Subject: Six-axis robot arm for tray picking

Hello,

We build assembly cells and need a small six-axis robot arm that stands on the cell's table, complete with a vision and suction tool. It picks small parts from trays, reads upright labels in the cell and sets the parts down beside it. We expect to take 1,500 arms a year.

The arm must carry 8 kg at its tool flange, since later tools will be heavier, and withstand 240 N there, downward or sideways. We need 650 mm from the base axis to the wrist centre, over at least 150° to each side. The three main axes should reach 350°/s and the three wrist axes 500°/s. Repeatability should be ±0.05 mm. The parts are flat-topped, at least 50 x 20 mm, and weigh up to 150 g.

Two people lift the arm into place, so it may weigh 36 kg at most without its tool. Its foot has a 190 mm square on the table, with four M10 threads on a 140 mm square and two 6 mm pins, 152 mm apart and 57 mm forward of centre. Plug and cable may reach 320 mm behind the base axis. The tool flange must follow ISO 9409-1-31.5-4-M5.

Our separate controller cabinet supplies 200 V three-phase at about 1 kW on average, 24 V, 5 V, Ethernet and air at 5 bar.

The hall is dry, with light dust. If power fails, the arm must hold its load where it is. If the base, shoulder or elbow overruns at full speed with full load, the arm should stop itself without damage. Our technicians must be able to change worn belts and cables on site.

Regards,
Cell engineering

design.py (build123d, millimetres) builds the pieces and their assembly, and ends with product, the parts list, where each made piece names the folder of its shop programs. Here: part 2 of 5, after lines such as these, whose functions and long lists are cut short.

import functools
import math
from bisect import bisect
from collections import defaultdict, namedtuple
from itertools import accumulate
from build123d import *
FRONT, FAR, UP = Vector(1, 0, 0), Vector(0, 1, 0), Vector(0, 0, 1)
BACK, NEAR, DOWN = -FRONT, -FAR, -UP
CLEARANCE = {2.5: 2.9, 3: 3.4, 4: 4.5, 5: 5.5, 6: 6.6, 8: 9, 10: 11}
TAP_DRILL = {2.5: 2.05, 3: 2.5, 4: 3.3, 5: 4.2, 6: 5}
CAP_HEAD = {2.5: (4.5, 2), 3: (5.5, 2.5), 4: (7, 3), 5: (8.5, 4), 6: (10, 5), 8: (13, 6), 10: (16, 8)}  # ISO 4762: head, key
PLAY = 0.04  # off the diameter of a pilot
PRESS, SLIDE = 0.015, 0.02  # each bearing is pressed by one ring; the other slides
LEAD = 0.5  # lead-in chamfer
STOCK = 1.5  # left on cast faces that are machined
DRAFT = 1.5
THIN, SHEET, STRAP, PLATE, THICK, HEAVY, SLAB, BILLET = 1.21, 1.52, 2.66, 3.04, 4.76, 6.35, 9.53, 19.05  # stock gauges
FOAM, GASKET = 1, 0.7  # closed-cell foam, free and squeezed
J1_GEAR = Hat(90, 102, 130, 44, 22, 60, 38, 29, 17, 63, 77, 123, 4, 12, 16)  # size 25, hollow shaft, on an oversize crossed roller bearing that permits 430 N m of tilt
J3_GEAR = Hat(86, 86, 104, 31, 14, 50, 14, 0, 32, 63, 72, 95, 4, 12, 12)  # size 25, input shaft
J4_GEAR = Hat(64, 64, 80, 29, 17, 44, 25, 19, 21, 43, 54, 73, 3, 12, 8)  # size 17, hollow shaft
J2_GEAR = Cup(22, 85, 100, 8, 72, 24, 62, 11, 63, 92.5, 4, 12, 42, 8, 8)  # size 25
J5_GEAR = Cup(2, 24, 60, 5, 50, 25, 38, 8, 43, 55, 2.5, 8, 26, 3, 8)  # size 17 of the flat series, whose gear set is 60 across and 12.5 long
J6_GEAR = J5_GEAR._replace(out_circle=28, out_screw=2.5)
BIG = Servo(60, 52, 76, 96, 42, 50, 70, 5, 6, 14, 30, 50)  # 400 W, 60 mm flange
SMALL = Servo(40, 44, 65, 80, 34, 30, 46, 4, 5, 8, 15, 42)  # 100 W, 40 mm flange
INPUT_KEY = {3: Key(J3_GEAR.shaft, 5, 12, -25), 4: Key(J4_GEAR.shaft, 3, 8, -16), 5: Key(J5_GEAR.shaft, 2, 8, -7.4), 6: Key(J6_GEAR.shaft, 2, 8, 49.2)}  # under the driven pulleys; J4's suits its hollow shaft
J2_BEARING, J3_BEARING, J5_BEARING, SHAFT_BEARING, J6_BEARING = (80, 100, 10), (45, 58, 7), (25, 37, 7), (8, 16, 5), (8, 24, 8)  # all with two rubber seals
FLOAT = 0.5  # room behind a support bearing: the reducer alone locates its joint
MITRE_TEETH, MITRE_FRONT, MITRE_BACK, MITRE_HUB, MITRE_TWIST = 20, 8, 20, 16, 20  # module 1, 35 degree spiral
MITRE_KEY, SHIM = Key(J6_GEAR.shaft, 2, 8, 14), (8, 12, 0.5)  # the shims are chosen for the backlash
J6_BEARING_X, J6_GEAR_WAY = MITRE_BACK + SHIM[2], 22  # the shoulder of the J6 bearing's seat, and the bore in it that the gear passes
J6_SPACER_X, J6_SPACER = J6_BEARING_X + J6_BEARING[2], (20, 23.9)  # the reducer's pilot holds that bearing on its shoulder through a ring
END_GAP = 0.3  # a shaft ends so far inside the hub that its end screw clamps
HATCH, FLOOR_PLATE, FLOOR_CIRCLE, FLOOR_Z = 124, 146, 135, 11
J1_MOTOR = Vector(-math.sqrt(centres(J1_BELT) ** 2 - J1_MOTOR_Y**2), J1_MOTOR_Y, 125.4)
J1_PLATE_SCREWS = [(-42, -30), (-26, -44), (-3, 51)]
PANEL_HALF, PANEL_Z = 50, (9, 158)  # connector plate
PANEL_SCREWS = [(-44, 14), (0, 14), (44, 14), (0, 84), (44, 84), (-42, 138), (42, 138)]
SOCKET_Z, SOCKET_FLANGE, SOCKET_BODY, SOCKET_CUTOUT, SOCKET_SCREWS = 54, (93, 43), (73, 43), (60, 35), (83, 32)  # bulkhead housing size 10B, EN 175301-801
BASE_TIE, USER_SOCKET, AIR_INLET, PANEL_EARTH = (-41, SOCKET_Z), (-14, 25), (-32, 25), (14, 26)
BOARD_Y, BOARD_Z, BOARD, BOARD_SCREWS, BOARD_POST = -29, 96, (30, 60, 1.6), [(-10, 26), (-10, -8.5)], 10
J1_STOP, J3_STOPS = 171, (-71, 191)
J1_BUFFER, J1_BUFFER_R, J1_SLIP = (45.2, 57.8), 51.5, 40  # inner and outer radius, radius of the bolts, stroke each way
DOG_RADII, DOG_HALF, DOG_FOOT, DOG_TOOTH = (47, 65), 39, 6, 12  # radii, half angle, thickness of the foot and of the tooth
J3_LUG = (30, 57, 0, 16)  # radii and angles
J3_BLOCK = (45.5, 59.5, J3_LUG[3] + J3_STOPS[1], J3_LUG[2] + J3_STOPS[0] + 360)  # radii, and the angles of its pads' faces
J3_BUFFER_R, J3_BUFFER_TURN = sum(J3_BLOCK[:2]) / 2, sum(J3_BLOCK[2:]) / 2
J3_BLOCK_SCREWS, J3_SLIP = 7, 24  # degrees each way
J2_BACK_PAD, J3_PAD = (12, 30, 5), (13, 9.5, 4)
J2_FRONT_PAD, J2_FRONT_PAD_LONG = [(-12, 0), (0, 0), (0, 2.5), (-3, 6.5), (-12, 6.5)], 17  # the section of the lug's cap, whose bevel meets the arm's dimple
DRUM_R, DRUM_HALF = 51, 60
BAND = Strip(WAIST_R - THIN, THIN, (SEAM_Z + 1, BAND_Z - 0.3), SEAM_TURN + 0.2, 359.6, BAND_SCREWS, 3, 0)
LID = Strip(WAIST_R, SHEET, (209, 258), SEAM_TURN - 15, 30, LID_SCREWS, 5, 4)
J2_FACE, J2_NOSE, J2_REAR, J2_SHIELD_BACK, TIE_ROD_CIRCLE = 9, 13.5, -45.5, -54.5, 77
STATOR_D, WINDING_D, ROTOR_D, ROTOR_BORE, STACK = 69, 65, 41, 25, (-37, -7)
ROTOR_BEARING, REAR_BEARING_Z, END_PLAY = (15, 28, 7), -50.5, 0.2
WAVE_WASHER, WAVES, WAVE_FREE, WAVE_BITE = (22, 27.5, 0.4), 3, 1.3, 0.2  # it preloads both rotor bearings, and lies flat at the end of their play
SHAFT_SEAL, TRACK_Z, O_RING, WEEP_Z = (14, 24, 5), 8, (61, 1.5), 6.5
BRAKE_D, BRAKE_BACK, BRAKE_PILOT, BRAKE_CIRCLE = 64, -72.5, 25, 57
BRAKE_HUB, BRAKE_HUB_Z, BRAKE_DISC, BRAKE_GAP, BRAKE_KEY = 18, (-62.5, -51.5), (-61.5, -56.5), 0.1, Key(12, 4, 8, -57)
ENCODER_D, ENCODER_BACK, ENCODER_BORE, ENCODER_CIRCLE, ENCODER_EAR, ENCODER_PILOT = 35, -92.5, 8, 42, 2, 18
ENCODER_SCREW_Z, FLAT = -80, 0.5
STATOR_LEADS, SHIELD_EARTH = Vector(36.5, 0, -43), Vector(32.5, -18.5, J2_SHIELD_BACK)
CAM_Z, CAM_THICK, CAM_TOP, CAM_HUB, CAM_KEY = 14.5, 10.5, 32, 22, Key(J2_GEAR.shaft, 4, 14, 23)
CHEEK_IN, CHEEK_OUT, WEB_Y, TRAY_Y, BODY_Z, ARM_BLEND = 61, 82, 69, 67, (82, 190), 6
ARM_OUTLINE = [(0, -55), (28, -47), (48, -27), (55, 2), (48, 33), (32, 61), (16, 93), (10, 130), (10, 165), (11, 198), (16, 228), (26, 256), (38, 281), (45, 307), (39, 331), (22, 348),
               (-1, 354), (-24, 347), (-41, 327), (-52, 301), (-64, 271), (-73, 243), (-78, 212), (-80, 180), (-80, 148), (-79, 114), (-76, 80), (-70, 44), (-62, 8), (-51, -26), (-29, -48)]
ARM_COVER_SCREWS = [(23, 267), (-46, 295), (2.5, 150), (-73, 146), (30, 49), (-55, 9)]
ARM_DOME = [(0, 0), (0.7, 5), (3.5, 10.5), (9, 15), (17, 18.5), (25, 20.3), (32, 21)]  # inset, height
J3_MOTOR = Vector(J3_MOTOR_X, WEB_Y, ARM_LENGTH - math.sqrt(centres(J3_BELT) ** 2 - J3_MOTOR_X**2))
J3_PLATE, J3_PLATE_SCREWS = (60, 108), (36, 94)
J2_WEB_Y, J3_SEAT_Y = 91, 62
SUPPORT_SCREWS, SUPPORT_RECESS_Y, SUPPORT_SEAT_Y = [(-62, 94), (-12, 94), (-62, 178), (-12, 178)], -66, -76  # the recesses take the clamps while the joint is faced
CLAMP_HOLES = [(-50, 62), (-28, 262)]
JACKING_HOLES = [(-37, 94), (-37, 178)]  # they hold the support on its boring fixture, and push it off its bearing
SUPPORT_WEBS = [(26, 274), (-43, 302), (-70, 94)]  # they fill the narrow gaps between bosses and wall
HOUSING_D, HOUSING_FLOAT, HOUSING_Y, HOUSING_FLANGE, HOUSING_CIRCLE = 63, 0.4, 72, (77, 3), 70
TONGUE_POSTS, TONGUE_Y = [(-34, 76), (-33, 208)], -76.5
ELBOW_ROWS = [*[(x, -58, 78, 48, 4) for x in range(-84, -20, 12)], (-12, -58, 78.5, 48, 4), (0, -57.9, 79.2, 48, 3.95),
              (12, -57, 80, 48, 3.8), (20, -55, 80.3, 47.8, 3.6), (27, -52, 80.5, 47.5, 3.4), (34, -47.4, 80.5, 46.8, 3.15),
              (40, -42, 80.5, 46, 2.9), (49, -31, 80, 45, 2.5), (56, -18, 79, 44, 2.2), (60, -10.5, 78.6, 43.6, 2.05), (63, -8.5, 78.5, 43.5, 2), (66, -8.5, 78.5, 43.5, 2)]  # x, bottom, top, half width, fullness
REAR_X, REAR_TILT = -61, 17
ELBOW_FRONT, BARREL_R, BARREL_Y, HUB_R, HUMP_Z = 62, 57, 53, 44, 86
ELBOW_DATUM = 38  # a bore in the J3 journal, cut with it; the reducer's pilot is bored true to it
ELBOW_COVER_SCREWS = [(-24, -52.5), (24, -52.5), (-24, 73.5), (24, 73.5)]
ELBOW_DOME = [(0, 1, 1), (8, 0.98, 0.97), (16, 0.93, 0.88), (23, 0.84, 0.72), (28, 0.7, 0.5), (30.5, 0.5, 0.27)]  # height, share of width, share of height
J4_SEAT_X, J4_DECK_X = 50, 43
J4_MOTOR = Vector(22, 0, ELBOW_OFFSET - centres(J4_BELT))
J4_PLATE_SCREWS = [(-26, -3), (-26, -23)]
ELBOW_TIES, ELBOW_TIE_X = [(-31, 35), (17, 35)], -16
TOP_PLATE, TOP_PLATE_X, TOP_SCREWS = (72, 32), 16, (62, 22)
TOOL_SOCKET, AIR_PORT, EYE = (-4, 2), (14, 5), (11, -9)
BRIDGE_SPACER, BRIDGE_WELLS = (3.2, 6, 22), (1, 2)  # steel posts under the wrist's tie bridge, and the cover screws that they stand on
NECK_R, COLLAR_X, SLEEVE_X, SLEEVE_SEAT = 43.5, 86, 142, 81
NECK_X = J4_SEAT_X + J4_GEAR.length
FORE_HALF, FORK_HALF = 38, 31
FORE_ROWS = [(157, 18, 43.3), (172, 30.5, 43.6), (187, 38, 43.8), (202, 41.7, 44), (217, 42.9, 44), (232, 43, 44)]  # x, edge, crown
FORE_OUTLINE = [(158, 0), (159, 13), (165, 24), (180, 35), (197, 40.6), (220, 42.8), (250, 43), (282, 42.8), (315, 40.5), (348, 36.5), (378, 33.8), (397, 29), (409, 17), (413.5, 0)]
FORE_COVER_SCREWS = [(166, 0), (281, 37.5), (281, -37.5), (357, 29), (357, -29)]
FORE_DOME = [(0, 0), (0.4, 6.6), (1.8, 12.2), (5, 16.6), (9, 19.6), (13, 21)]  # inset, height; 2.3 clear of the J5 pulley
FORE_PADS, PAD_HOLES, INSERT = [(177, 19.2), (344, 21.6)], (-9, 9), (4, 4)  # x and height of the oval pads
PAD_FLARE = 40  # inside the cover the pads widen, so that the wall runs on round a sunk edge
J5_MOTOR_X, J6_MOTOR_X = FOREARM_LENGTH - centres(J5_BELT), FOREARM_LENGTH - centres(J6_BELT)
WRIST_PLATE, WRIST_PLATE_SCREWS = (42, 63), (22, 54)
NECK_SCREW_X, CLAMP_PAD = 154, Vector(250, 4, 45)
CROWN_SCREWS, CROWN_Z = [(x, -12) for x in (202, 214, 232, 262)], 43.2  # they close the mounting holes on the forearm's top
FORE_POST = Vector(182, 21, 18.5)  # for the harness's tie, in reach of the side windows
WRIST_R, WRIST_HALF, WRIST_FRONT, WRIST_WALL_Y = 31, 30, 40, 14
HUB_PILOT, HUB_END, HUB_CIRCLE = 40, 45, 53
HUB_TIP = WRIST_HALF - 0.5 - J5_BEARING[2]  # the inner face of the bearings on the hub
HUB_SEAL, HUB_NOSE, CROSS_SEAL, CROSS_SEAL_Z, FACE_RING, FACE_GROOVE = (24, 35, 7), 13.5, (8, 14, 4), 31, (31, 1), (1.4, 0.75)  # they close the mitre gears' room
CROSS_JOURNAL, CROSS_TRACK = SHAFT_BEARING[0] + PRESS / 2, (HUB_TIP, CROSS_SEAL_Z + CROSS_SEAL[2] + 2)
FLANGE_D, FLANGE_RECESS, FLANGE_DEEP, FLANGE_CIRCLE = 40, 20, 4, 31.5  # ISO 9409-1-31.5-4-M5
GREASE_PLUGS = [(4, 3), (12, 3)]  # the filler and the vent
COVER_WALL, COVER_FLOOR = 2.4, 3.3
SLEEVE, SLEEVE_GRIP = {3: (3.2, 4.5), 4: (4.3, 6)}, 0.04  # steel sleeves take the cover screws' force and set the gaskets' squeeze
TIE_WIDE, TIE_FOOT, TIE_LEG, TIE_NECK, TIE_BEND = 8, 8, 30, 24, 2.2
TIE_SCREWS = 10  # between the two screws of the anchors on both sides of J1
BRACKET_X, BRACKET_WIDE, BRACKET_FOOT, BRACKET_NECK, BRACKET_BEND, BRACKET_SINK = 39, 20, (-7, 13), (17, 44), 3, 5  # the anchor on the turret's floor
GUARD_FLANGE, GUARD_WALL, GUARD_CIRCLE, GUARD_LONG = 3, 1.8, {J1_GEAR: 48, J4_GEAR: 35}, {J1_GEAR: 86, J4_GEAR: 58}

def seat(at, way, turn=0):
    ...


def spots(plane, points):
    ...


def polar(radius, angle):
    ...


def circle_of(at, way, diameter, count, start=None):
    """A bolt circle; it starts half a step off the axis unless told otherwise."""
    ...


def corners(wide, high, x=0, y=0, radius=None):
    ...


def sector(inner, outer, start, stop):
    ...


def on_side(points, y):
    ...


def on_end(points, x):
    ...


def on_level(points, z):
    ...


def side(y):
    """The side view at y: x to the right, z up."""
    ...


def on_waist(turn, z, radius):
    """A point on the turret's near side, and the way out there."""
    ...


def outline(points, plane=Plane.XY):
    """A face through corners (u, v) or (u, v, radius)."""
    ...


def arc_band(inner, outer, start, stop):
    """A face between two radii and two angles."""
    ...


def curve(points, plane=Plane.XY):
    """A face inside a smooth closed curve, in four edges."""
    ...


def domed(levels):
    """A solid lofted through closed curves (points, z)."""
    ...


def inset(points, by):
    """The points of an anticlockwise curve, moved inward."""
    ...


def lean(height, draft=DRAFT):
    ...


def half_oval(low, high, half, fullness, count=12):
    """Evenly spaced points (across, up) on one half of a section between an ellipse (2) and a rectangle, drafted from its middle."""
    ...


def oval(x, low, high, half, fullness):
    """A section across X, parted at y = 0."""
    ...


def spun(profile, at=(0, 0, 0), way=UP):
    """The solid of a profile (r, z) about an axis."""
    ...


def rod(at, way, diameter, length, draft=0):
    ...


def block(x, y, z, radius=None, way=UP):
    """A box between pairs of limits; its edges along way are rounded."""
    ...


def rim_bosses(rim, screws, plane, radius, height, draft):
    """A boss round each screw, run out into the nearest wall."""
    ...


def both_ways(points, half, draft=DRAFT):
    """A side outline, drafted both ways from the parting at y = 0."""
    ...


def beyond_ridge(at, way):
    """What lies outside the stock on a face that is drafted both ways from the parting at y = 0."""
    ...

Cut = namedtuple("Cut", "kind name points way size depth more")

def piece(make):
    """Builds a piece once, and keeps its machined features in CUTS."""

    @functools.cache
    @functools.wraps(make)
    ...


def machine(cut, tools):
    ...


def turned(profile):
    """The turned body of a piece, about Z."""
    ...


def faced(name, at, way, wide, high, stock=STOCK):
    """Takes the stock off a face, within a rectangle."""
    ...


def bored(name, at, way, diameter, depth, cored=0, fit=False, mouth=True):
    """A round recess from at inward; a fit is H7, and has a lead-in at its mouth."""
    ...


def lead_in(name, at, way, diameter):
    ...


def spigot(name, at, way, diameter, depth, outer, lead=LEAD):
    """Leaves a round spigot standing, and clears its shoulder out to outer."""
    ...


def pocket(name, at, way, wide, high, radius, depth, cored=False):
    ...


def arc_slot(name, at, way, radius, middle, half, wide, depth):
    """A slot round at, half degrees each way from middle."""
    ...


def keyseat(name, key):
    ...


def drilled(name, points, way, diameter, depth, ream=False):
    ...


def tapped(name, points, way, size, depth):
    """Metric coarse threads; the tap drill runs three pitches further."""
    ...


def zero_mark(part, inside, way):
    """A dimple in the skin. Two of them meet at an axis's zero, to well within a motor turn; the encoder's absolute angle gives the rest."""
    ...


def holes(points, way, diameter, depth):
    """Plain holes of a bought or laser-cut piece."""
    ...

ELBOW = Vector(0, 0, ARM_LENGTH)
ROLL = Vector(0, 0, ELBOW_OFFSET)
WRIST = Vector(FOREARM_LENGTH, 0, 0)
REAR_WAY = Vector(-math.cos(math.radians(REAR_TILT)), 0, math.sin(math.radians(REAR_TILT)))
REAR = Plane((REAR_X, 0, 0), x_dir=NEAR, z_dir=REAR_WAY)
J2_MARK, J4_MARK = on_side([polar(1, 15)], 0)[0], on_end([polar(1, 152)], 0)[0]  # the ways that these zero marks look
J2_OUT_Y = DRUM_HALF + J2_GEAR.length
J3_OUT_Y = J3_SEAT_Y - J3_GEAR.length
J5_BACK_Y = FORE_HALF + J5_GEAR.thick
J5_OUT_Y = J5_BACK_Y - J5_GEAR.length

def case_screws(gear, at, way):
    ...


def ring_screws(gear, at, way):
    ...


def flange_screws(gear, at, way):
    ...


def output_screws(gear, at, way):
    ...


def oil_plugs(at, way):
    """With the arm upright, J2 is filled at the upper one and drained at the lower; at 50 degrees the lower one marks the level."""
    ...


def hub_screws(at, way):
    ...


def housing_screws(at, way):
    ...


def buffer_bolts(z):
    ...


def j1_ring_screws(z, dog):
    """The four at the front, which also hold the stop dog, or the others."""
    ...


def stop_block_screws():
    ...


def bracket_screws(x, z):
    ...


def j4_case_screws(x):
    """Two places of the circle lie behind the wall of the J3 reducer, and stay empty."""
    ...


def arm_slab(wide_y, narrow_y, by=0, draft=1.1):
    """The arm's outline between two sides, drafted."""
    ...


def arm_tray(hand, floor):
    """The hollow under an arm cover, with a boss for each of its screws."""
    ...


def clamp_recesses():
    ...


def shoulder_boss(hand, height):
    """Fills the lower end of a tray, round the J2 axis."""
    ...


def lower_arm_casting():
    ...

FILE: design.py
@piece
def make_lower_arm():
    outside, cores = lower_arm_casting()
    with BuildPart() as arm:
        add(outside)
        add(cores, mode=Mode.SUBTRACT)
        faced("J2 screw face", (0, J2_WEB_Y, 0), FAR, 80, 80)
        faced("cover rim", (-18, CHEEK_OUT, 214), FAR, 136, 288)
        spigot("cover rim at J2", (0, CHEEK_OUT + STOCK, 0), FAR, 88.4, STOCK, 210, lead=0)
        pocket("motor plate seat", J3_MOTOR + FAR * (CHEEK_OUT - WEB_Y), FAR, J3_PLATE[0] + 2, J3_PLATE[1] + 4, 10, CHEEK_OUT - WEB_Y)
        bored("J3 screw face", ELBOW + FAR * CHEEK_OUT, FAR, 80, CHEEK_OUT - WEB_Y)
        drilled("J2 output", output_screws(J2_GEAR, (0, J2_WEB_Y, 0), FAR), FAR, CLEARANCE[8], 9)
        drilled("oil plugs", oil_plugs((0, J2_WEB_Y, 0), FAR), FAR, CLEARANCE[6], 9)
        drilled("breather", [Vector(0, J2_WEB_Y, 0)], FAR, CLEARANCE[10], 9)
        tapped("clamping", on_side(CLAMP_HOLES, WEB_Y + 1), FAR, 6, 11.5)
        tapped("motor plate", on_side(corners(*J3_PLATE_SCREWS, J3_MOTOR.X, J3_MOTOR.Z), WEB_Y), FAR, 4, 9.5)
        tapped("cover", on_side(ARM_COVER_SCREWS, CHEEK_OUT), FAR, 4, 8)
        faced("support face", (-32, -CHEEK_IN, 136), NEAR, 110, 114)
        bored("J2 flange room", (0, CHEEK_IN, 0), NEAR, J2_GEAR.flange + 2, 12, cored=68)
        bored("J2 nose room", (0, CHEEK_IN + 12, 0), NEAR, J2_GEAR.nose + 2, 8, cored=56)
        bored("J2 pilot", (0, J2_OUT_Y - 3, 0), NEAR, J2_GEAR.output, 3, fit=True)
        bored("J3 reducer face", ELBOW + FAR * CHEEK_IN, NEAR, J3_GEAR.case + 8, J3_SEAT_Y - CHEEK_IN)
        bored("J3 pilot", ELBOW + FAR * J3_SEAT_Y, NEAR, J3_GEAR.pilot, 8, fit=True)
        drilled("J3 reducer", case_screws(J3_GEAR, ELBOW + FAR * J3_SEAT_Y, NEAR), NEAR, CLEARANCE[4], 8)
        tapped("support", on_side(SUPPORT_SCREWS, -CHEEK_IN), NEAR, 6, 14)
        for at, way in ((Vector(), J2_MARK), (ELBOW, UP)):
            zero_mark(arm.part, at + FAR * (CHEEK_IN + ARM_BLEND + 2), way)
    return arm.part


@functools.cache
def arm_support_casting():
    with BuildPart() as outside:
        add(arm_slab(-CHEEK_OUT - STOCK, STOCK - CHEEK_IN))
        seats = [(ELBOW + NEAR * CHEEK_IN, HOUSING_FLANGE[0] + 14), *[(p, 12) for p in on_side(SUPPORT_WEBS, -CHEEK_IN)]]
        bosses = [shoulder_boss(-1, 15), *[rod(p, NEAR, d, HOUSING_Y - CHEEK_IN + STOCK, 3) for p, d in seats]]
        bosses += [rod(p, NEAR, 19, -SUPPORT_SEAT_Y - CHEEK_IN + STOCK, 3) for p in on_side(SUPPORT_SCREWS, -CHEEK_IN)]
        bosses += [rod(p, NEAR, 12, -TONGUE_Y - CHEEK_IN + STOCK, 3) for p in on_side(TONGUE_POSTS, -CHEEK_IN)]
        add(arm_tray(-1, TRAY_Y + 1.2) - bosses, mode=Mode.SUBTRACT)
        add([rod((0, -80, 0), FAR, J2_BEARING[1] - 3, 25, 3), rod(ELBOW + NEAR * 80, FAR, HOUSING_D - 2, 25, 3)], mode=Mode.SUBTRACT)
        add(clamp_recesses(), mode=Mode.SUBTRACT)
        extrude(outline(corners(54, 62, J3_MOTOR.X, 136, 14), side(-70)), 15, dir=FAR, taper=3, mode=Mode.SUBTRACT)
    return outside.part, []


@piece
def make_arm_support():
    outside, _ = arm_support_casting()
    outer, deep, buffer = J2_BEARING[1], 1 + J2_BEARING[2] + FLOAT, (J3_BUFFER_R, J3_BUFFER_TURN, J3_BLOCK_SCREWS + J3_SLIP)
    with BuildPart() as support:
        add(outside)
        faced("cover rim", (-13, -CHEEK_OUT, 150), NEAR, 142, 416)
        bored("screw seats", on_side(SUPPORT_SCREWS, SUPPORT_SEAT_Y - STOCK), NEAR, 19, STOCK)
        arc_slot("buffer seat", ELBOW + NEAR * (TRAY_Y + 1.2), NEAR, *buffer, 13.5, 1.2)
        arc_slot("buffer slot", ELBOW + NEAR * TRAY_Y, NEAR, *buffer, CLEARANCE[6], TRAY_Y - CHEEK_IN + 0.5)
        bored("J3 housing seat", ELBOW + NEAR * CHEEK_OUT, NEAR, HOUSING_FLANGE[0] + 1, CHEEK_OUT - HOUSING_Y, cored=HOUSING_D - 5)
        tapped("J3 housing", housing_screws(ELBOW + NEAR * HOUSING_Y, NEAR), NEAR, 3, 8)
        bored("tie posts", on_side(TONGUE_POSTS, TONGUE_Y - STOCK), NEAR, 12, STOCK)
        tapped("tie tongues", on_side(TONGUE_POSTS, TONGUE_Y), NEAR, 3, 7.5)
        tapped("cover", on_side(ARM_COVER_SCREWS, -CHEEK_OUT), NEAR, 4, 8)
        faced("joint face", (-13, -CHEEK_IN, 150), FAR, 142, 416)
        bored("J2 bearing seat", NEAR * CHEEK_IN, FAR, outer, deep, cored=outer - 6, fit=True)  # its floor keeps the bearing on the turret's journal
        bored("J3 housing room", ELBOW + NEAR * CHEEK_IN, FAR, HOUSING_D + 2 * HOUSING_FLOAT, HOUSING_Y - CHEEK_IN + 2, cored=HOUSING_D - 5)
        drilled("arm screws", on_side(SUPPORT_SCREWS, SUPPORT_RECESS_Y), FAR, CLEARANCE[6], 13)
        tapped("jacking", on_side(JACKING_HOLES, -CHEEK_IN), FAR, 5, 9)
    return support.part


# ======== Elbow


@functools.cache
def elbow_casting():
    journal, _, wide = J3_BEARING
    with BuildPart() as outside:
        loft([oval(*row) for row in ELBOW_ROWS])
        add(spun([(0, -42), (BARREL_R - 7, -42), (BARREL_R - 1, -35), (BARREL_R, 0), (BARREL_R - 1.2, BARREL_Y + STOCK), (0, BARREL_Y + STOCK)], way=FAR))
        add(spun([(0, 30), (HUB_R + 1, 30), (HUB_R, DRUM_HALF + STOCK), (journal / 2 + 4, DRUM_HALF + STOCK), (journal / 2 + 3.5, DRUM_HALF + 2 + wide + STOCK), (0, DRUM_HALF + 2 + wide + STOCK)], way=NEAR))
        loft([outline(corners(long, across, x, 0, 9), Plane.XY.offset(z)) for z, x, long, across in ((66, 10, 92, 60), (79, 15, 88, 44), (HUMP_Z + 4, 17.5, 83, 36))])  # connector hump
        loft([outline(corners(long, across, x, 0, 6), Plane.XY.offset(z)) for z, x, long, across in ((62, -4, 66, 80), (HUMP_Z + 4, -2, 40, 46))])  # blends it into the sides
        extrude(outline([(*p, 1.5) for p in sector(*J3_LUG)], side(-30)), DRUM_HALF - 30.5, dir=NEAR, taper=DRAFT)  # stop lug under the neck
        extrude(outline([(34, 12, 3), (59, 19, 3), (59, 27, 3), (34, 22, 3)], side(-32)), 13, dir=NEAR, taper=8)  # a ridge from it to the neck
        add([beyond_ridge(at, way) for at, way in ((REAR.origin, REAR_WAY), (FRONT * ELBOW_FRONT, FRONT), (UP * HUMP_Z, UP))], mode=Mode.SUBTRACT)
    with BuildPart() as core:
        loft([oval(x, low + 5 + max(x - 12, 0) / 12, high - 5, half - 5, fullness) for x, low, high, half, fullness in ELBOW_ROWS[:-4]])
        split(bisect_by=Plane.YZ.offset(J4_DECK_X), keep=Keep.BOTTOM)
        add(rod((0, J3_OUT_Y - 8, 0), FAR, 2 * BARREL_R - 1, 40), mode=Mode.SUBTRACT)
        add(block((J4_MOTOR.X + THICK - STOCK, 60), (-50, -20.5), (-29, 3), 5, FRONT), mode=Mode.SUBTRACT)
        for y, z in ELBOW_TIES:
            add(block((ELBOW_TIE_X - STOCK, ELBOW_TIE_X + 12), sorted((y - math.copysign(5, y), math.copysign(50, y))), (z - 4, z + 4), 3.5, FRONT), mode=Mode.SUBTRACT)
        add(rim_bosses(elbow_rim(), ELBOW_COVER_SCREWS, REAR.offset(STOCK), 5, -15, 2), mode=Mode.SUBTRACT)
        add(rod((0, -30, 0), NEAR, ELBOW_DATUM - 2 * STOCK, 60))
        add(spun([(0, 15), (23, 15), (23, J3_OUT_Y + STOCK), (50, J3_OUT_Y + STOCK), (51, 75), (0, 75)], way=FAR))
    return outside.part, [core.part]


@piece
def make_elbow():
    outside, cores = elbow_casting()
    journal, _, wide = J3_BEARING
    tip = NEAR * (DRUM_HALF + 2 + wide)
    with BuildPart() as elbow:
        add(outside)
        add(cores, mode=Mode.SUBTRACT)
        faced("barrel end", (0, BARREL_Y, 0), FAR, 118, 118)
        bored("J3 reducer room", (0, BARREL_Y, 0), FAR, J3_GEAR.ring + 1, BARREL_Y - J3_OUT_Y, cored=44)
        bored("J3 pilot", (0, J3_OUT_Y, 0), FAR, J3_GEAR.pilot, 8.5, cored=44, fit=True)
        tapped("J3 output", ring_screws(J3_GEAR, (0, J3_OUT_Y, 0), FAR), FAR, 4, 9.5)
        faced("journal end", tip, NEAR, 56, 56)
        spigot("bearing journal", tip, NEAR, journal + PRESS, wide, 60)
        spigot("bearing shoulder", tip + FAR * wide, NEAR, journal + 3, 2, 92, lead=0)
        bored("datum", tip, NEAR, ELBOW_DATUM, 29, cored=ELBOW_DATUM - 4, fit=True)
        faced("neck face", ROLL + FRONT * ELBOW_FRONT, FRONT, 92, 92, stock=2 * STOCK)
        bored("J4 reducer room", ROLL + FRONT * ELBOW_FRONT, FRONT, J4_GEAR.case + 1, ELBOW_FRONT - J4_SEAT_X)
        bored("J4 pilot", ROLL + FRONT * J4_SEAT_X, FRONT, J4_GEAR.pilot, 7.5, fit=True)
        drilled("J4 reducer", j4_case_screws(J4_SEAT_X), FRONT, CLEARANCE[3], 7.5)
        faced("top plate seat", (18, 0, HUMP_Z), UP, 90, 54, stock=2 * STOCK)
        bored("socket and air port", on_level([TOOL_SOCKET, AIR_PORT], HUMP_Z), UP, 16, 14)
        tapped("top plate", on_level(corners(*TOP_SCREWS, TOP_PLATE_X), HUMP_Z), UP, 3, 7)
        tapped("eye", [Vector(*EYE, HUMP_Z)], UP, 5, 13)
        faced("cover rim", REAR.from_local_coords((0, 11)), REAR_WAY, 104, 150, stock=2 * STOCK)
        bored("motor plate pads", on_end(J4_PLATE_SCREWS, J4_MOTOR.X + THICK - STOCK), BACK, 23, STOCK)
        bored("tie posts", on_end(ELBOW_TIES, ELBOW_TIE_X - STOCK), BACK, 11.5, STOCK)
        tapped("motor plate", on_end(J4_PLATE_SCREWS, J4_MOTOR.X + THICK), BACK, 4, 8.5)
        tapped("tie angles", on_end(ELBOW_TIES, ELBOW_TIE_X), BACK, 3, 7.5)
        tapped("cover", spots(REAR, ELBOW_COVER_SCREWS), REAR_WAY, 3, 7.5)
        zero_mark(elbow.part, FAR * (BARREL_Y - 2), UP)
        zero_mark(elbow.part, ROLL + FRONT * (ELBOW_FRONT - 3), J4_MARK)
    return elbow.part


# ======== Forearm and wrist


def fore_outline():
    return [(x, -z) for x, z in FORE_OUTLINE] + FORE_OUTLINE[-2:0:-1]


def fore_section(x, edge, crown):
    """A crowned top and bottom, which run on past the flat sides."""
    sides = (-FORE_HALF - 3, FORE_HALF + 3)

    def spot(y, hand):
        return x, y, hand * (crown - lean(abs(y), 1) - (crown - edge - lean(FORE_HALF, 1)) * (y / FORE_HALF) ** 2)

    arcs = [Edge.make_three_point_arc(spot(0, hand), spot(y / 2, hand), spot(y, hand)) for hand in (1, -1) for y in sides]
    return Face(Wire(arcs + [Edge.make_line(spot(y, -1), spot(y, 1)) for y in sides]))


def beyond_fork(y, by):
    """What lies outside the fork's taper."""
    taper = [(260, 49), (286, 43.8)] + FORE_OUTLINE[8:]
    points = spots(side(y), inset([(x, -z) for x, z in taper] + taper[-2::-1], by))
    frame_edges = Wire.make_polygon([points[-1], *on_side([(260, 70), (440, 70), (440, -70), (260, -70)], y), points[0]], close=False).edges()
    return Face(Wire([Edge.make_spline(points), *frame_edges]))


@functools.cache
def forearm_casting():
    half, land = FORE_HALF + STOCK, SLEEVE_SEAT / 2 + STOCK
    with BuildPart() as outside:
        loft([fore_section(*row) for row in FORE_ROWS])
        extrude(fore_section(*FORE_ROWS[-1]), 190, dir=FRONT)
        neck = [(0, NECK_X - 2 * STOCK), (land, NECK_X - STOCK), (land, 92), (37, 96), (37, 128), (land, 132), (land, 138), (NECK_R, 140), (NECK_R, FORE_ROWS[0][0]), (0, FORE_ROWS[0][0])]
        add([block((150, 430), limits, (-50, 50)) for limits in ((-50, -half), (half, 50))], mode=Mode.SUBTRACT)
        loft([beyond_fork(y, by) for y, by in ((-half - 1, 0), (0, -1), (half + 1, 0))], ruled=True, mode=Mode.SUBTRACT)
        add(spun(neck, way=FRONT))
        add(spun([(0, -3), (10.5, -3), (8, 1), (0, STOCK)], CLAMP_PAD))
    with BuildPart() as core:
        loft([outline(corners(2 * FORK_HALF - 2, 2 * high, radius=radius), Plane.YZ.offset(x)) for x, high, radius in ((150, 31, 29), (200, 37, 8), (283, 37, 8), (315, 6, 5))], ruled=True)
        add(spun([(0, 55), (20, 55), (20, NECK_X + 10), (31, NECK_X + 10), (31, 145), (28, 155), (0, 155)], way=FRONT))
        add(block((174, 290), (-60, 60), (-22.5, 22.5), 4, FAR))
        add(Pos(FORE_POST) * block((-5, 5), (0, 10), (-4.5, 25), 3, FAR), mode=Mode.SUBTRACT)
        add(rod((112, -60, 0), FAR, 28, 120))
    with BuildPart() as fork:
        extrude(outline([(270, -60), (430, -60), (430, 60), (270, 60), (330, 0, 12)], side(0)), FORK_HALF, both=True)
    return outside.part, [core.part, fork.part]


@piece
def make_forearm():
    outside, cores = forearm_casting()
    with BuildPart() as forearm:
        add(outside)
        add(cores, mode=Mode.SUBTRACT)
        for way, motor_x in ((NEAR, J6_MOTOR_X), (FAR, J5_MOTOR_X)):
            y = way.Y * FORE_HALF
            faced("cover face", (FORE_ROWS[0][0] + 130, y, 0), way, 260, 96)
            tapped("cover", on_side(FORE_COVER_SCREWS, y), way, 3, 9.5)
            tapped("motor plate", on_side(corners(*WRIST_PLATE_SCREWS, motor_x), y), way, 3, 9)
        tapped("J5 reducer", flange_screws(J5_GEAR, WRIST + FAR * FORE_HALF, FAR), FAR, J5_GEAR.flange_screw, 8)
        tapped("wrist hub", hub_screws(WRIST + NEAR * FORE_HALF, NEAR), NEAR, 3, 8.5)
        bored("J5 reducer seat", WRIST + FAR * FORE_HALF, FAR, J5_GEAR.nose, 8, fit=True)
        bored("wrist hub seat", WRIST + NEAR * FORK_HALF, FAR, HUB_PILOT, 8, fit=True, mouth=False)
        lead_in("wrist hub seat", WRIST + NEAR * FORE_HALF, NEAR, HUB_PILOT)
        faced("J4 face", (NECK_X, 0, 0), BACK, 88, 88, stock=2 * STOCK)
        spigot("sleeve seat", (NECK_X, 0, 0), BACK, SLEEVE_SEAT - 0.1, SLEEVE_X - NECK_X, 90)
        bored("J4 pilot", (NECK_X, 0, 0), BACK, J4_GEAR.pilot, 11, cored=38, fit=True)
        tapped("J4 output", ring_screws(J4_GEAR, (NECK_X, 0, 0), BACK), BACK, 3, 9)
        bored("clamp pad", CLAMP_PAD + UP * STOCK, UP, 20, STOCK)
        tapped("conduit clamp", [CLAMP_PAD], UP, 3, 9)
        bored("spot faces", on_level(CROWN_SCREWS, CROWN_Z + 1), UP, 7.5, 1)
        tapped("mounting holes", on_level(CROWN_SCREWS, CROWN_Z), UP, 3, 8)
        tapped("collar", [Vector((NECK_X + COLLAR_X) / 2, 0, SLEEVE_SEAT / 2)], UP, 3, 7)
        tapped("spare clamp", [Vector(NECK_SCREW_X, 0, NECK_R)], UP, 3, 7)
        tapped("tie angle", [FORE_POST + FAR * 10], FAR, 3, 11.5)
        zero_mark(forearm.part, WRIST + FAR * (FORK_HALF + 2.5), FRONT)
    return forearm.part


@functools.cache
def wrist_casting():
    front = WRIST_FRONT + STOCK + 1
    with BuildPart() as outside:
        add(both_ways([(-WRIST_R, -WRIST_R, WRIST_R - 0.5), (front, -WRIST_R), (front, WRIST_R), (-WRIST_R, WRIST_R, WRIST_R - 0.5)], WRIST_HALF + STOCK))
        add(spun([(0, -40), (50, -40), (50, 8), (34.5, 32), (34.5, 50), (0, 50)], way=FRONT), mode=Mode.INTERSECT)
    core = spun([(0, -41), (15, -41), (15, WRIST_WALL_Y - STOCK), (7, WRIST_WALL_Y - STOCK), (7, J5_OUT_Y + 3.5), (22.5, J5_OUT_Y + 3.5), (23, 41), (0, 41)], way=FAR)
    return outside.part, [core + rod((0, 0, 0), FRONT, 20, 52)]


@piece
def make_wrist():
    outside, cores = wrist_casting()
    outer, deep = J5_BEARING[1], J5_BEARING[2] + 0.5 + FLOAT
    behind = deep + HUB_SEAL[2]
    with BuildPart() as wrist:
        add(outside)
        add(cores, mode=Mode.SUBTRACT)
        faced("J6 face", (WRIST_FRONT, 0, 0), FRONT, 66, 66, stock=STOCK + 1)
        bored("J6 pilot", (WRIST_FRONT, 0, 0), FRONT, J6_GEAR.body, WRIST_FRONT - J6_BEARING_X, cored=19, fit=True)
        bored("J6 gear way", (J6_BEARING_X, 0, 0), FRONT, J6_GEAR_WAY, 10, cored=19)
        tapped("J6 reducer", flange_screws(J6_GEAR, (WRIST_FRONT, 0, 0), FRONT), FRONT, J6_GEAR.flange_screw, 8)
        faced("drive side", (4, WRIST_HALF, 0), FAR, 76, 66)
        bored("J5 reducer room", (0, WRIST_HALF, 0), FAR, J5_GEAR.nose + 2, WRIST_HALF - J5_OUT_Y - 2)
        bored("J5 pilot", (0, J5_OUT_Y + 2, 0), FAR, J5_GEAR.output, 2, fit=True)
        drilled("J5 output", output_screws(J5_GEAR, (0, J5_OUT_Y, 0), FAR), FAR, CLEARANCE[3], 6)
        faced("bearing side", (4, -WRIST_HALF, 0), NEAR, 76, 66)
        bored("bearing seat", (0, -WRIST_HALF, 0), NEAR, outer + SLIDE, deep, cored=28, fit=True)
        bored("seal seat", (0, deep - WRIST_HALF, 0), NEAR, HUB_SEAL[1], HUB_SEAL[2], cored=28, fit=True, mouth=False)
        bored("gear room", (0, behind - WRIST_HALF, 0), NEAR, HUB_SEAL[1] - 2, WRIST_HALF + WRIST_WALL_Y - behind)  # a third full of fluid grease, behind two lip seals and two O-rings, and vented
        drilled("grease ways", on_level(GREASE_PLUGS, WRIST_R), UP, TAP_DRILL[4], 22)
        tapped("grease plugs", on_level(GREASE_PLUGS, WRIST_R), UP, 4, 8)
        zero_mark(wrist.part, FRONT * (WRIST_FRONT - 3), FAR)  # for J5, and for J6 by the flange's dowel hole
    return wrist.part


# ======== Moulded covers: the rim lies on z = 0


def inner_dome(dome):
    """The rows (inset, height) of a dome's inside."""
    rows = inset([(dome[0][0], -5), *dome, (dome[-1][0] + 8, dome[-1][1])], -COVER_WALL)[1:-1]
    return [(COVER_WALL - 0.05, -1), *rows[1:]]


def cover_forms(outside, room, rim, screws, size):
    """What the cavity forms, with a well for each screw, and what the core forms."""
    well, hole = CAP_HEAD[size][0] / 2 + 0.6, (SLEEVE[size][1] - SLEEVE_GRIP) / 2
    wells = [spun([(0, -1), (hole, -1), (hole, COVER_FLOOR), (well, COVER_FLOOR), (well + 1.5, 40), (0, 40)], p) for p in on_level(screws, 0)]
    return outside - wells, room - rim_bosses(rim, screws, Plane.XY.offset(-2), well + COVER_WALL - 0.3, 42, -2.3)


@functools.cache
def arm_cover_forms(hand):
    outside, room = (domed([(inset(ARM_OUTLINE, by), z) for by, z in rows]) for rows in (ARM_DOME, inner_dome(ARM_DOME)))
    forms = cover_forms(outside, room, ARM_OUTLINE, ARM_COVER_SCREWS, 4)
    return forms if hand > 0 else [form.mirror(Plane.YZ) for form in forms]

@functools.cache
def forearm_cover_forms():
    def level(by, z, wall):
        """The rear end rises as a long ramp, whose inside lies a wall lower."""
        return [(x + max(z + wall - 3, 0) * max(1 - (x - 158) / 70, 0) ** 2, v) for x, v in inset(fore_outline(), by)], z

    def pad(x, z, by=0):
        return outline(corners(13 - 2 * by, 30 - 2 * by, x, 0, 6.4 - by), Plane.XY.offset(z))

    outside, room = (domed([level(*row, wall) for row in rows]) for rows, wall in ((FORE_DOME, 0), (inner_dome(FORE_DOME), COVER_WALL)))
    for x, top in FORE_PADS:
        outside += Solid.extrude_taper(pad(x, top - 8), UP * 8, 3)
        outside -= Solid.extrude_taper(pad(x, top), UP * 5, -3)
        room += Solid.extrude_taper(pad(x, top - 8, COVER_WALL), UP * 8, 3)
        room -= Solid.extrude_taper(pad(x, top - INSERT[1]), UP * 8, -PAD_FLARE)
        outside -= [rod((x, v, top + 1), DOWN, INSERT[0], INSERT[1] + 1.5) for v in PAD_HOLES]
    return cover_forms(outside, room, fore_outline(), FORE_COVER_SCREWS, 3)


def elbow_rim():
    """The outline of the elbow's slanted rear face."""
    points = [(u, v / math.cos(math.radians(REAR_TILT))) for u, v in half_oval(*ELBOW_ROWS[1][1:])]
    return points + [(-u, v) for u, v in points[-2:0:-1]]


@functools.cache
def elbow_cover_forms():
    mid = sum(ELBOW_ROWS[1][1:3]) / 2

    def dome(wall):
        top = ELBOW_DOME[-1][0]
        rows = [(z * (top - wall) / top if z or not wall else -1, wide, high) for z, wide, high in ELBOW_DOME]
        return domed([([(u * wide, mid + (v - mid) * high) for u, v in inset(elbow_rim(), wall)], z) for z, wide, high in rows])

    return cover_forms(dome(0), dome(COVER_WALL), elbow_rim(), ELBOW_COVER_SCREWS, 3)


def moulded(outside, room):
    with BuildPart() as shell:
        add(outside)
        add(room, mode=Mode.SUBTRACT)
    return shell.part


@piece
def make_near_arm_cover():
    return moulded(*arm_cover_forms(1))


@piece
def make_far_arm_cover():
    return moulded(*arm_cover_forms(-1))


@piece
def make_forearm_cover():
    return moulded(*forearm_cover_forms())


@piece
def make_elbow_cover():
    return moulded(*elbow_cover_forms())


# ======== Sheet pieces


def sheet(face, thick, *patterns):
    """A flat blank with patterns of holes (points, diameter)."""
    extrude(face, thick, dir=UP)
    for points, diameter in patterns:
        holes(on_level([tuple(p)[:2] for p in points], thick), UP, diameter, thick)


def slots(points, size, turn, thick):
    """Slots for tightening a belt."""
    for x, y in points:
        place = Plane((x, y, 0), x_dir=polar(1, turn), z_dir=UP)
        extrude(outline(corners(CLEARANCE[size] + 3, CLEARANCE[size], radius=CLEARANCE[size] / 2 - 0.1), place), thick, dir=UP, mode=Mode.SUBTRACT)


def motor_screws(servo, z):
    return circle_of((0, 0, z), UP, servo.circle, 4 if servo is BIG else 2, 45)


def motor_plate(points, servo, thick, screws, size, turn):
    with BuildPart() as plate:
        sheet(outline(points), thick, ([(0, 0)], servo.pilot + 0.3))
        slots(screws, size, turn, thick)
        tapped("motor", motor_screws(servo, thick), UP, servo.screw, thick + 2)
    return plate.part


@piece
def make_j1_motor_plate():
    screws = [(x - J1_MOTOR.X, y - J1_MOTOR.Y) for x, y in J1_PLATE_SCREWS]
    points = [(-30, -30, 6), (-8, -49, 6), (15, -72, 7), (29, -65, 6), (30, -30, 10), (30, 18, 6), (50, 29, 6), (47, 42, 6), (32, 42, 6), (20, 30, 6), (-30, 30, 6)]
    return motor_plate(points, BIG, HEAVY, screws, 5, math.degrees(math.atan2(J1_MOTOR.Y, J1_MOTOR.X)))


@piece
def make_j3_motor_plate():
    return motor_plate(corners(*J3_PLATE, radius=10), BIG, HEAVY, corners(*J3_PLATE_SCREWS), 4, 90)


@piece
def make_j4_motor_plate():
    points = [(-31, -14, 3), (-20, -20, 3), (20.5, -20, 4), (21, 21, 4), (-31, 21, 4)]
    return motor_plate(points, SMALL, THICK, [(y, z - J4_MOTOR.Z) for y, z in J4_PLATE_SCREWS], 4, 90)


@piece
def make_wrist_motor_plate():
    return motor_plate(corners(*WRIST_PLATE, radius=5), SMALL, THICK, corners(*WRIST_PLATE_SCREWS), 3, 0)


def board_posts():
    return [(BOARD_Y + y, BOARD_Z + z) for y, z in BOARD_SCREWS]


@piece
def make_connector_plate():
    low, high = PANEL_Z
    with BuildPart() as plate:
        face = outline([(-PANEL_HALF, low, 5), (PANEL_HALF, low, 5), (PANEL_HALF, high, 28), (-PANEL_HALF, high, 28)])
        sheet(face, PLATE, (PANEL_SCREWS, CLEARANCE[4]), ([USER_SOCKET, AIR_INLET], 10.3))
        extrude(outline(corners(*SOCKET_CUTOUT, 0, SOCKET_Z, 2)), PLATE, dir=UP, mode=Mode.SUBTRACT)
        drilled("board posts", on_level(board_posts(), PLATE), UP, 4.2, PLATE + 1)
        tapped("socket and earth", on_level([*corners(*SOCKET_SCREWS, 0, SOCKET_Z), PANEL_EARTH], PLATE), UP, 4, PLATE + 1.5)  # the earth's seat is masked
        tapped("tie", on_level([BASE_TIE], PLATE), UP, 3, PLATE + 1.5)
    return plate.part


@piece
def make_floor_plate():
    with BuildPart() as plate:
        sheet(Face(Wire.make_circle(FLOOR_PLATE / 2)), PLATE, (circle_of((0, 0, 0), UP, FLOOR_CIRCLE, 4, 0), CLEARANCE[4]))
    return plate.part


def rolled(radius, thick, heights, start, sweep, screws, size, corner):
    """A strip rolled round the turret; start counts from the near side."""
    with BuildPart() as strip:
        section = Plane((0, 0, 0), x_dir=on_waist(start, 0, 1)[1], z_dir=on_waist(start - 90, 0, 1)[1])
        revolve(outline(corners(thick, heights[1] - heights[0], radius + thick / 2, sum(heights) / 2), section), Axis.Z, sweep)
        if corner:
            fillet(strip.edges().sort_by(SortBy.LENGTH)[:4], corner)
        for turn, z in screws:
            at, way = on_waist(turn, z, radius + thick + 1)
            holes([at], way, CLEARANCE[size], thick + 2)
    return strip.part


@piece
def make_band():
    return rolled(*BAND)


@piece
def make_turret_plate():
    return rolled(*LID)


def tie_blank(length):
    """A strip with its screw at the origin, and a neck for a cable tie near its tip."""
    half, neck = TIE_WIDE / 2, length - (TIE_LEG - TIE_NECK)
    edge = [(-half, half, 3), (neck - 3, half), (neck - 3, half - 1.5, 0.7), (neck + 3, half - 1.5, 0.7), (neck + 3, half), (length, half, 1.5)]
    return outline([(p[0], -p[1], *p[2:]) for p in edge] + edge[::-1])


@piece
def make_tie_tongue():
    with BuildPart() as tongue:
        sheet(tie_blank(TIE_LEG), STRAP, ([(0, 0)], CLEARANCE[3]))
    return tongue.part


@piece
def make_trunk_tongue():
    with BuildPart() as tongue:
        sheet(Pos(-TIE_SCREWS, 0) * tie_blank(TIE_LEG + TIE_SCREWS), STRAP, ([(0, 0), (-TIE_SCREWS, 0)], CLEARANCE[3]))
    return tongue.part


def bridge_screws():
    return [(0, FORE_COVER_SCREWS[k][1]) for k in BRIDGE_WELLS]


@piece
def make_tie_bridge():
    """The tool's service loop is tied to it. It stands on steel posts, clear of the belt cover, and its screws go into the fork."""
    half, reach = TIE_WIDE / 2, bridge_screws()[0][1] + TIE_WIDE / 2 + 1
    upper = [(TIE_LEG, half, 1.5), (TIE_NECK + 3, half), (TIE_NECK + 3, half - 1.5, 0.7), (TIE_NECK - 3, half - 1.5, 0.7), (TIE_NECK - 3, half), (half + 1, reach, 3), (-half - 1, reach, 3)]
    with BuildPart() as bridge:
        sheet(outline(upper + [(p[0], -p[1], *p[2:]) for p in upper[::-1]]), STRAP, (bridge_screws(), CLEARANCE[3]))
    return bridge.part


def bracket_blank(start, neck):
    """A strip from start, with an arm to one side that has the tie's neck."""
    half, side_way, low, high = BRACKET_WIDE / 2, BRACKET_NECK[0], neck - 6, neck + 6
    arm = [(side_way - 3, 0), (side_way - 3, 1.5), (side_way + 3, 1.5), (side_way + 3, 0), (side_way + 6, 0)]
    return outline([(start, -half, 2), (high, -half, 4), *[(high - by, v) for v, by in arm], *[(low + by, v) for v, by in arm[::-1]], (low, half, 2), (start, half, 2)])


@piece
def make_tie_bracket():
    toe, back = BRACKET_FOOT
    with BuildPart() as bracket:
        section = [(0, 0), (back, 0, BRACKET_BEND + PLATE), (back, 14), (back - PLATE, 14), (back - PLATE, PLATE, BRACKET_BEND), (0, PLATE)]
        extrude(outline(section, Plane.XZ), BRACKET_WIDE / 2, both=True)
        extrude(outline(corners(-2 * toe - 2, BRACKET_WIDE, -1, 0, 2)), PLATE, dir=UP)
        extrude(Plane((back, 0, 0), x_dir=UP, z_dir=BACK) * bracket_blank(10, BRACKET_NECK[1]), PLATE, dir=BACK)
        tapped("screws", bracket_screws(0, 0), DOWN, 4, PLATE + 1.5)
    return bracket.part


@piece
def make_tie_angle():
    inner = TIE_FOOT - STRAP
    with BuildPart() as angle:
        section = [(0, 0), (TIE_FOOT, 0, TIE_BEND + STRAP), (TIE_FOOT, 12), (inner, 12), (inner, STRAP, TIE_BEND), (0, STRAP)]
        extrude(outline(section, Plane.XZ), TIE_WIDE / 2, both=True)
        extrude(outline(corners(TIE_WIDE, TIE_WIDE, radius=3)), STRAP, dir=UP)
        extrude(Plane((TIE_FOOT, 0, 10), x_dir=UP, z_dir=BACK) * tie_blank(TIE_LEG - 10), STRAP, dir=BACK)
        drilled("screw", [Vector(0, 0, STRAP)], UP, CLEARANCE[3], STRAP + 1)
    return angle.part


@piece
def make_elbow_top_plate():
    with BuildPart() as plate:
        sheet(outline(corners(*TOP_PLATE, TOP_PLATE_X, 0, 5)), SHEET, (corners(*TOP_SCREWS, TOP_PLATE_X), CLEARANCE[3]), ([TOOL_SOCKET, AIR_PORT], 10.3), ([EYE], CLEARANCE[5]))
    return plate.part


def buffer_blank():
    """A ring with a tooth at the rear, whose flanks lie flat on the dog's when they meet."""
    flank = [Vector(r, DOG_TOOTH / 2).rotate(Axis.Z, J1_STOP) for r in (J1_BUFFER_R, DOG_RADII[1] - 0.5)]
    with BuildSketch(mode=Mode.PRIVATE) as blank:
        Circle(J1_BUFFER[1])
        add(outline([(p.X, p.Y) for p in flank] + [(p.X, -p.Y) for p in flank[::-1]]))
        Circle(J1_BUFFER[0], mode=Mode.SUBTRACT)
    return blank.face()


@piece
def make_j1_buffer_ring():
    with BuildPart() as ring:
        sheet(buffer_blank(), SLAB)
        for bolt in buffer_bolts(SLAB):
            arc_slot("buffer slot", UP * SLAB, UP, J1_BUFFER_R, math.degrees(math.atan2(bolt.Y, bolt.X)), J1_SLIP, CLEARANCE[6], SLAB + 0.5)
    return ring.part


def dog_blank():
    return arc_band(*DOG_RADII, -DOG_HALF, DOG_HALF)


@piece
def make_j1_stop_dog():
    """Its foot lies under the reducer's ring, and its tooth passes outside the buffer's bolts."""
    with BuildPart() as dog:
        sheet(dog_blank(), BILLET)
        for hand in (1, -1):
            pocket("flank", (50, hand * (DOG_TOOTH / 2 + 19), BILLET), UP, 62, 38, 6.5, BILLET - DOG_FOOT)
        pocket("back", (J1_BUFFER[1] + 0.5 - 8, 0, BILLET), UP, 16, 40, 6.5, BILLET - DOG_FOOT)
        drilled("screws", j1_ring_screws(DOG_FOOT, True), UP, CLEARANCE[4], DOG_FOOT + 0.5)
    return dog.part


def j3_pad_seats():
    """The two ends of the stop block."""
    return [Rot(0, 0, turn) * seat(Vector(J3_BLOCK[0] + J3_PAD[0] / 2, 0, SLAB / 2) - way * J3_PAD[2], way) for turn, way in zip(J3_BLOCK[2:], (NEAR, FAR))]


@piece
def make_j3_stop_block():
    with BuildPart() as stop_block:
        sheet(arc_band(*J3_BLOCK), SLAB)
        for place in j3_pad_seats():
            split(bisect_by=Plane(place), keep=Keep.BOTTOM)
        tapped("screws", on_level(stop_block_screws(), SLAB), UP, 6, SLAB + 2)
    return stop_block.part


@piece
def make_j2_back_pad():
    with BuildPart() as pad:
        sheet(outline(corners(*J2_BACK_PAD[:2], radius=1)), J2_BACK_PAD[2])
    return pad.part


@piece
def make_j2_front_pad():
    """The bevelled cap of the turret's lug, in polyurethane of 64 Shore D."""
    with BuildPart() as pad:
        extrude(outline(J2_FRONT_PAD), J2_FRONT_PAD_LONG / 2, both=True)
    return pad.part


@piece
def make_j3_stop_pad():
    """Polyurethane of 64 Shore D, which the drive's peak torque squeezes by about a tenth."""
    with BuildPart() as pad:
        sheet(outline(corners(*J3_PAD[:2])), J3_PAD[2])
    return pad.part


def gasket(rim, screws, size, wide=4):
    """A flat ring under a cover's rim, with an ear for each screw."""
    with BuildPart() as hollow:
        extrude(curve(inset(rim, wide)), GASKET, dir=UP)
        add(rim_bosses(rim, screws, Plane.XY, SLEEVE[size][1] / 2 + 2.7, GASKET, 0), mode=Mode.SUBTRACT)
    with BuildPart() as ring:
        sheet(curve(rim), GASKET, (screws, SLEEVE[size][1] + 0.2))
        add(hollow.part, mode=Mode.SUBTRACT)
    return ring.part


@piece
def make_arm_gasket():
    return gasket(ARM_OUTLINE, ARM_COVER_SCREWS, 4)


@piece
def make_forearm_gasket():
    return gasket(inset(fore_outline(), -0.2), FORE_COVER_SCREWS, 3, 3)


@piece
def make_elbow_gasket():
    return gasket(elbow_rim(), ELBOW_COVER_SCREWS, 3)


# ======== Turned pieces


def neck_ring(length):
    turned([(SLEEVE_SEAT / 2, 0, LEAD), (NECK_R, 0, 0.4), (NECK_R, length, 0.4), (SLEEVE_SEAT / 2, length, LEAD)])


@piece
def make_neck_sleeve():
    with BuildPart() as sleeve:
        neck_ring(SLEEVE_X - COLLAR_X)
    return sleeve.part


@piece
def make_neck_collar():
    with BuildPart() as collar:
        neck_ring(COLLAR_X - ELBOW_FRONT - 1)
        drilled("screw", [Vector(0, NECK_R, (NECK_X + COLLAR_X) / 2 - ELBOW_FRONT - 1)], FAR, CLEARANCE[3], 4)
        zero_mark(collar.part, UP * 4, Vector(J4_MARK.Y, J4_MARK.Z))
    return collar.part


def tie_rods(z):
    return circle_of((0, 0, z), UP, TIE_ROD_CIRCLE, 4)


def brake_screws(z):
    return circle_of((0, 0, z), UP, BRAKE_CIRCLE, 3)


def encoder_screws(z):
    return circle_of((0, 0, z), UP, ENCODER_CIRCLE, 2)


@piece
def make_j2_motor_housing():
    rim, nose, groove = J2_GEAR.body / 2 - 0.25, J2_GEAR.spline / 2 + 0.2 - PLAY / 2, O_RING[0] / 2
    ring, wide, seal, seal_z = (ROTOR_BEARING[1] + SLIDE) / 2, ROTOR_BEARING[2], SHAFT_SEAL[1] / 2, J2_NOSE - SHAFT_SEAL[2]
    stator, winding = (STATOR_D + PLAY) / 2, WINDING_D / 2 + 1
    with BuildPart() as housing:
        turned([(stator, J2_REAR, LEAD), (rim, J2_REAR, LEAD), (rim, J2_FACE, LEAD), (nose, J2_FACE), (nose, J2_NOSE, LEAD), (seal, J2_NOSE, LEAD), (seal, seal_z), (11, seal_z),
                (11, wide), (ring, wide), (ring, 0, LEAD), (winding, 0), (winding, STACK[1]), (stator, STACK[1])])
        machine(Cut("groove", "O-ring", [Vector(0, 0, J2_FACE + 1)], UP, 2 * groove, 2, {}), spun(corners(4, 2, groove + 2, J2_FACE + 2)))
        pocket("lead notch", (40, 0, J2_REAR), DOWN, 24, 14, 3.3, STACK[0] - J2_REAR)
        for z, way in ((J2_FACE, UP), (J2_REAR, DOWN)):
            drilled("tie rods", tie_rods(z), way, CLEARANCE[4], 28)
        drilled("weep hole", [Vector(0, -rim, WEEP_Z)], NEAR, 3.3, rim - 10.5)  # downward from behind the lip, so that no oil reaches winding or brake
    return housing.part


@piece
def make_j2_end_shield():
    rim, pilot, ring, recess = J2_GEAR.body / 2 - 0.25, STATOR_D / 2, (ROTOR_BEARING[1] + SLIDE) / 2, BRAKE_PILOT / 2
    top, floor = REAR_BEARING_Z + ROTOR_BEARING[2], REAR_BEARING_Z - END_PLAY - WAVE_WASHER[2]
    with BuildPart() as shield:
        turned([(recess, J2_SHIELD_BACK, 0.3), (rim, J2_SHIELD_BACK, LEAD), (rim, J2_REAR), (pilot, J2_REAR), (pilot, top, LEAD), (ring, top, LEAD), (ring, floor), (recess, floor)])
        pocket("lead notch", (BRAKE_D / 2 + 8, 0, J2_SHIELD_BACK), DOWN, 15, 20, 3.3, top - J2_SHIELD_BACK + 0.5)
        drilled("tie rods", tie_rods(J2_SHIELD_BACK), DOWN, CLEARANCE[4], J2_REAR - J2_SHIELD_BACK + 0.5)
        tapped("brake and earth", [*brake_screws(J2_SHIELD_BACK), SHIELD_EARTH], DOWN, 3, 8)
    return shield.part


@piece
def make_j2_motor_shaft():
    """The seal's track is hardened and plunge ground; the bearing passes over it, and the lip over the keyseat, without touching."""
    journal, track, hub, brake = (ROTOR_BEARING[0] + PRESS / 2) / 2, SHAFT_SEAL[0] / 2, (ROTOR_BORE - PLAY) / 2, (BRAKE_KEY.shaft + PRESS) / 2
    cam, encoder = ((d - SLIDE) / 2 for d in (CAM_KEY.shaft, ENCODER_BORE))
    tail, rear, front, end = ENCODER_BACK + 6.5, REAR_BEARING_Z + ROTOR_BEARING[2], ROTOR_BEARING[2], CAM_TOP - END_GAP
    with BuildPart() as shaft:
        turned([(0, tail), (encoder, tail, LEAD), (encoder, BRAKE_HUB_Z[0]), (brake, BRAKE_HUB_Z[0], LEAD), (brake, BRAKE_HUB_Z[1]), (journal, BRAKE_HUB_Z[1], LEAD), (journal, rear), (9, rear),
                (9, STACK[0] - 1), (hub, STACK[0] - 1, LEAD), (hub, STACK[1]), (14, STACK[1]), (14, -4), (9, -4), (9, 0), (journal, 0), (journal, front), (track, TRACK_Z),
                (track, CAM_Z, LEAD), (cam, CAM_Z), (cam, end, LEAD), (0, end)])
        keyseat("cam keyseat", CAM_KEY)
        keyseat("brake keyseat", BRAKE_KEY)
        pocket("encoder flat", (encoder, 0, tail + 4), FRONT, 14, 12, 3.3, FLAT - SLIDE / 2)
        tapped("end screw", [Vector(0, 0, end)], UP, 4, 10)
    return shaft.part


def guard_screws(gear, z):
    return circle_of((0, 0, z), UP, GUARD_CIRCLE[gear], 3, 0)


def guard_forms(gear):
    """A moulded tube that keeps the harness off a reducer's fast hollow shaft; its flange lies on z = 0."""
    root, flange, top = gear.bore / 2 - 0.6, gear.pilot / 2 - 0.5, GUARD_FLANGE + GUARD_LONG[gear]
    tip = root - lean(top, 1)
    outside = spun([(0, 0), (flange, 0), (flange - 0.1, GUARD_FLANGE), (root, GUARD_FLANGE), (tip, top), (tip - 1, top), (tip - GUARD_WALL, top - 1), (0, top - 1)])
    outside = outside.fillet(GUARD_WALL / 2, [edge for edge in outside.edges().filter_by(GeomType.CIRCLE) if math.isclose(edge.radius, root)])
    screws = [rod(p, UP, CLEARANCE[3], GUARD_FLANGE, -1) for p in guard_screws(gear, 0)]
    return outside - screws, spun([(0, -1), (root + 0.5, -1), (root - GUARD_WALL, 1.5), (tip - GUARD_WALL, top - 1), (0, top - 1)])


@piece
def make_j1_guard_tube():
    return moulded(*guard_forms(J1_GEAR))


@piece
def make_j4_guard_tube():
    return moulded(*guard_forms(J4_GEAR))


@piece
def make_j3_bearing_housing():
    """Its flange lies on z = 0."""
    body, flange, thick, ring = HOUSING_D / 2, HOUSING_FLANGE[0] / 2, HOUSING_FLANGE[1], (J3_BEARING[1] + SLIDE) / 2
    tip, floor = CHEEK_IN - HOUSING_Y, CHEEK_IN + 1 + J3_BEARING[2] + FLOAT - HOUSING_Y
    with BuildPart() as housing:
        turned([(ring, tip, LEAD), (body, tip, LEAD), (body, 0), (flange, 0), (flange, thick, LEAD), (ring - 2, thick, 1.5), (ring - 2, floor), (ring, floor)])
        drilled("screws", housing_screws(UP * thick, UP), UP, 3 + 2 * HOUSING_FLOAT, thick + 0.5)
    return housing.part


@piece
def make_wrist_hub():
    """Its nose is the hardened and ground track of the wrist's lip seal."""
    journal, _, wide = J5_BEARING
    inner, outer, narrow = (SHAFT_BEARING[1] + SLIDE) / 2, (SHAFT_BEARING[1] - PRESS / 2) / 2, SHAFT_BEARING[2]
    step, r, track, seal = HUB_TIP + wide, (journal + PRESS) / 2, HUB_SEAL[0] / 2, CROSS_SEAL[1] / 2
    pilot, flange = (HUB_PILOT - PLAY) / 2, HUB_CIRCLE / 2 + 3
    with BuildPart() as hub:
        turned([(9, HUB_NOSE, 0.3), (track, HUB_NOSE, 1), (track, HUB_TIP), (r, HUB_TIP + LEAD), (r, step), (14, step), (14, FORK_HALF), (pilot, FORK_HALF, LEAD), (pilot, FORE_HALF),
                (flange, FORE_HALF), (flange, J5_BACK_Y, LEAD), (13, J5_BACK_Y), (13, HUB_END), (outer, HUB_END, 0.3), (outer, HUB_END - narrow), (seal, HUB_END - narrow, 0.3),
                (seal, CROSS_SEAL_Z), (6.5, CROSS_SEAL_Z), (6.5, HUB_TIP + narrow), (inner, HUB_TIP + narrow), (inner, HUB_TIP), (9, HUB_TIP - 1)])
        drilled("screws", hub_screws((0, 0, J5_BACK_Y), UP), UP, CLEARANCE[3], J5_GEAR.thick + 0.5)
    return hub.part


@piece
def make_cross_shaft():
    """The inner bearing's journal runs on as the hardened and ground track of its lip seal."""
    r, journal = (SHAFT_BEARING[0] - SLIDE / 2) / 2, CROSS_JOURNAL / 2
    tip, shoulder, (collar, track), end = MITRE_FRONT + END_GAP, MITRE_BACK + SHIM[2], CROSS_TRACK, HUB_END + 9
    with BuildPart() as shaft:
        turned([(0, tip), (r, tip, LEAD), (r, shoulder), (5.2, shoulder), (5.2, collar), (journal, collar), (journal, track - 1), (r, track), (r, end, LEAD), (0, end)])
        keyseat("gear keyseat", MITRE_KEY)
        keyseat("pulley keyseat", INPUT_KEY[6])
        tapped("end screw", [Vector(0, 0, tip)], DOWN, 3, 8)
    return shaft.part


@piece
def make_j6_bearing_spacer():
    """A shim, chosen so that the reducer's flange just seats, fills the room between it and the pilot."""
    (inner, outer), long = (d / 2 for d in J6_SPACER), WRIST_FRONT - J6_GEAR.back - J6_SPACER_X - SHIM[2]
    with BuildPart() as spacer:
        turned([(inner, 0, 0.3), (outer, 0, 0.3), (outer, long, 0.3), (inner, long, 0.3)])
    return spacer.part


def tool_screws(z):
    return circle_of((0, 0, z), UP, FLANGE_CIRCLE, 4)
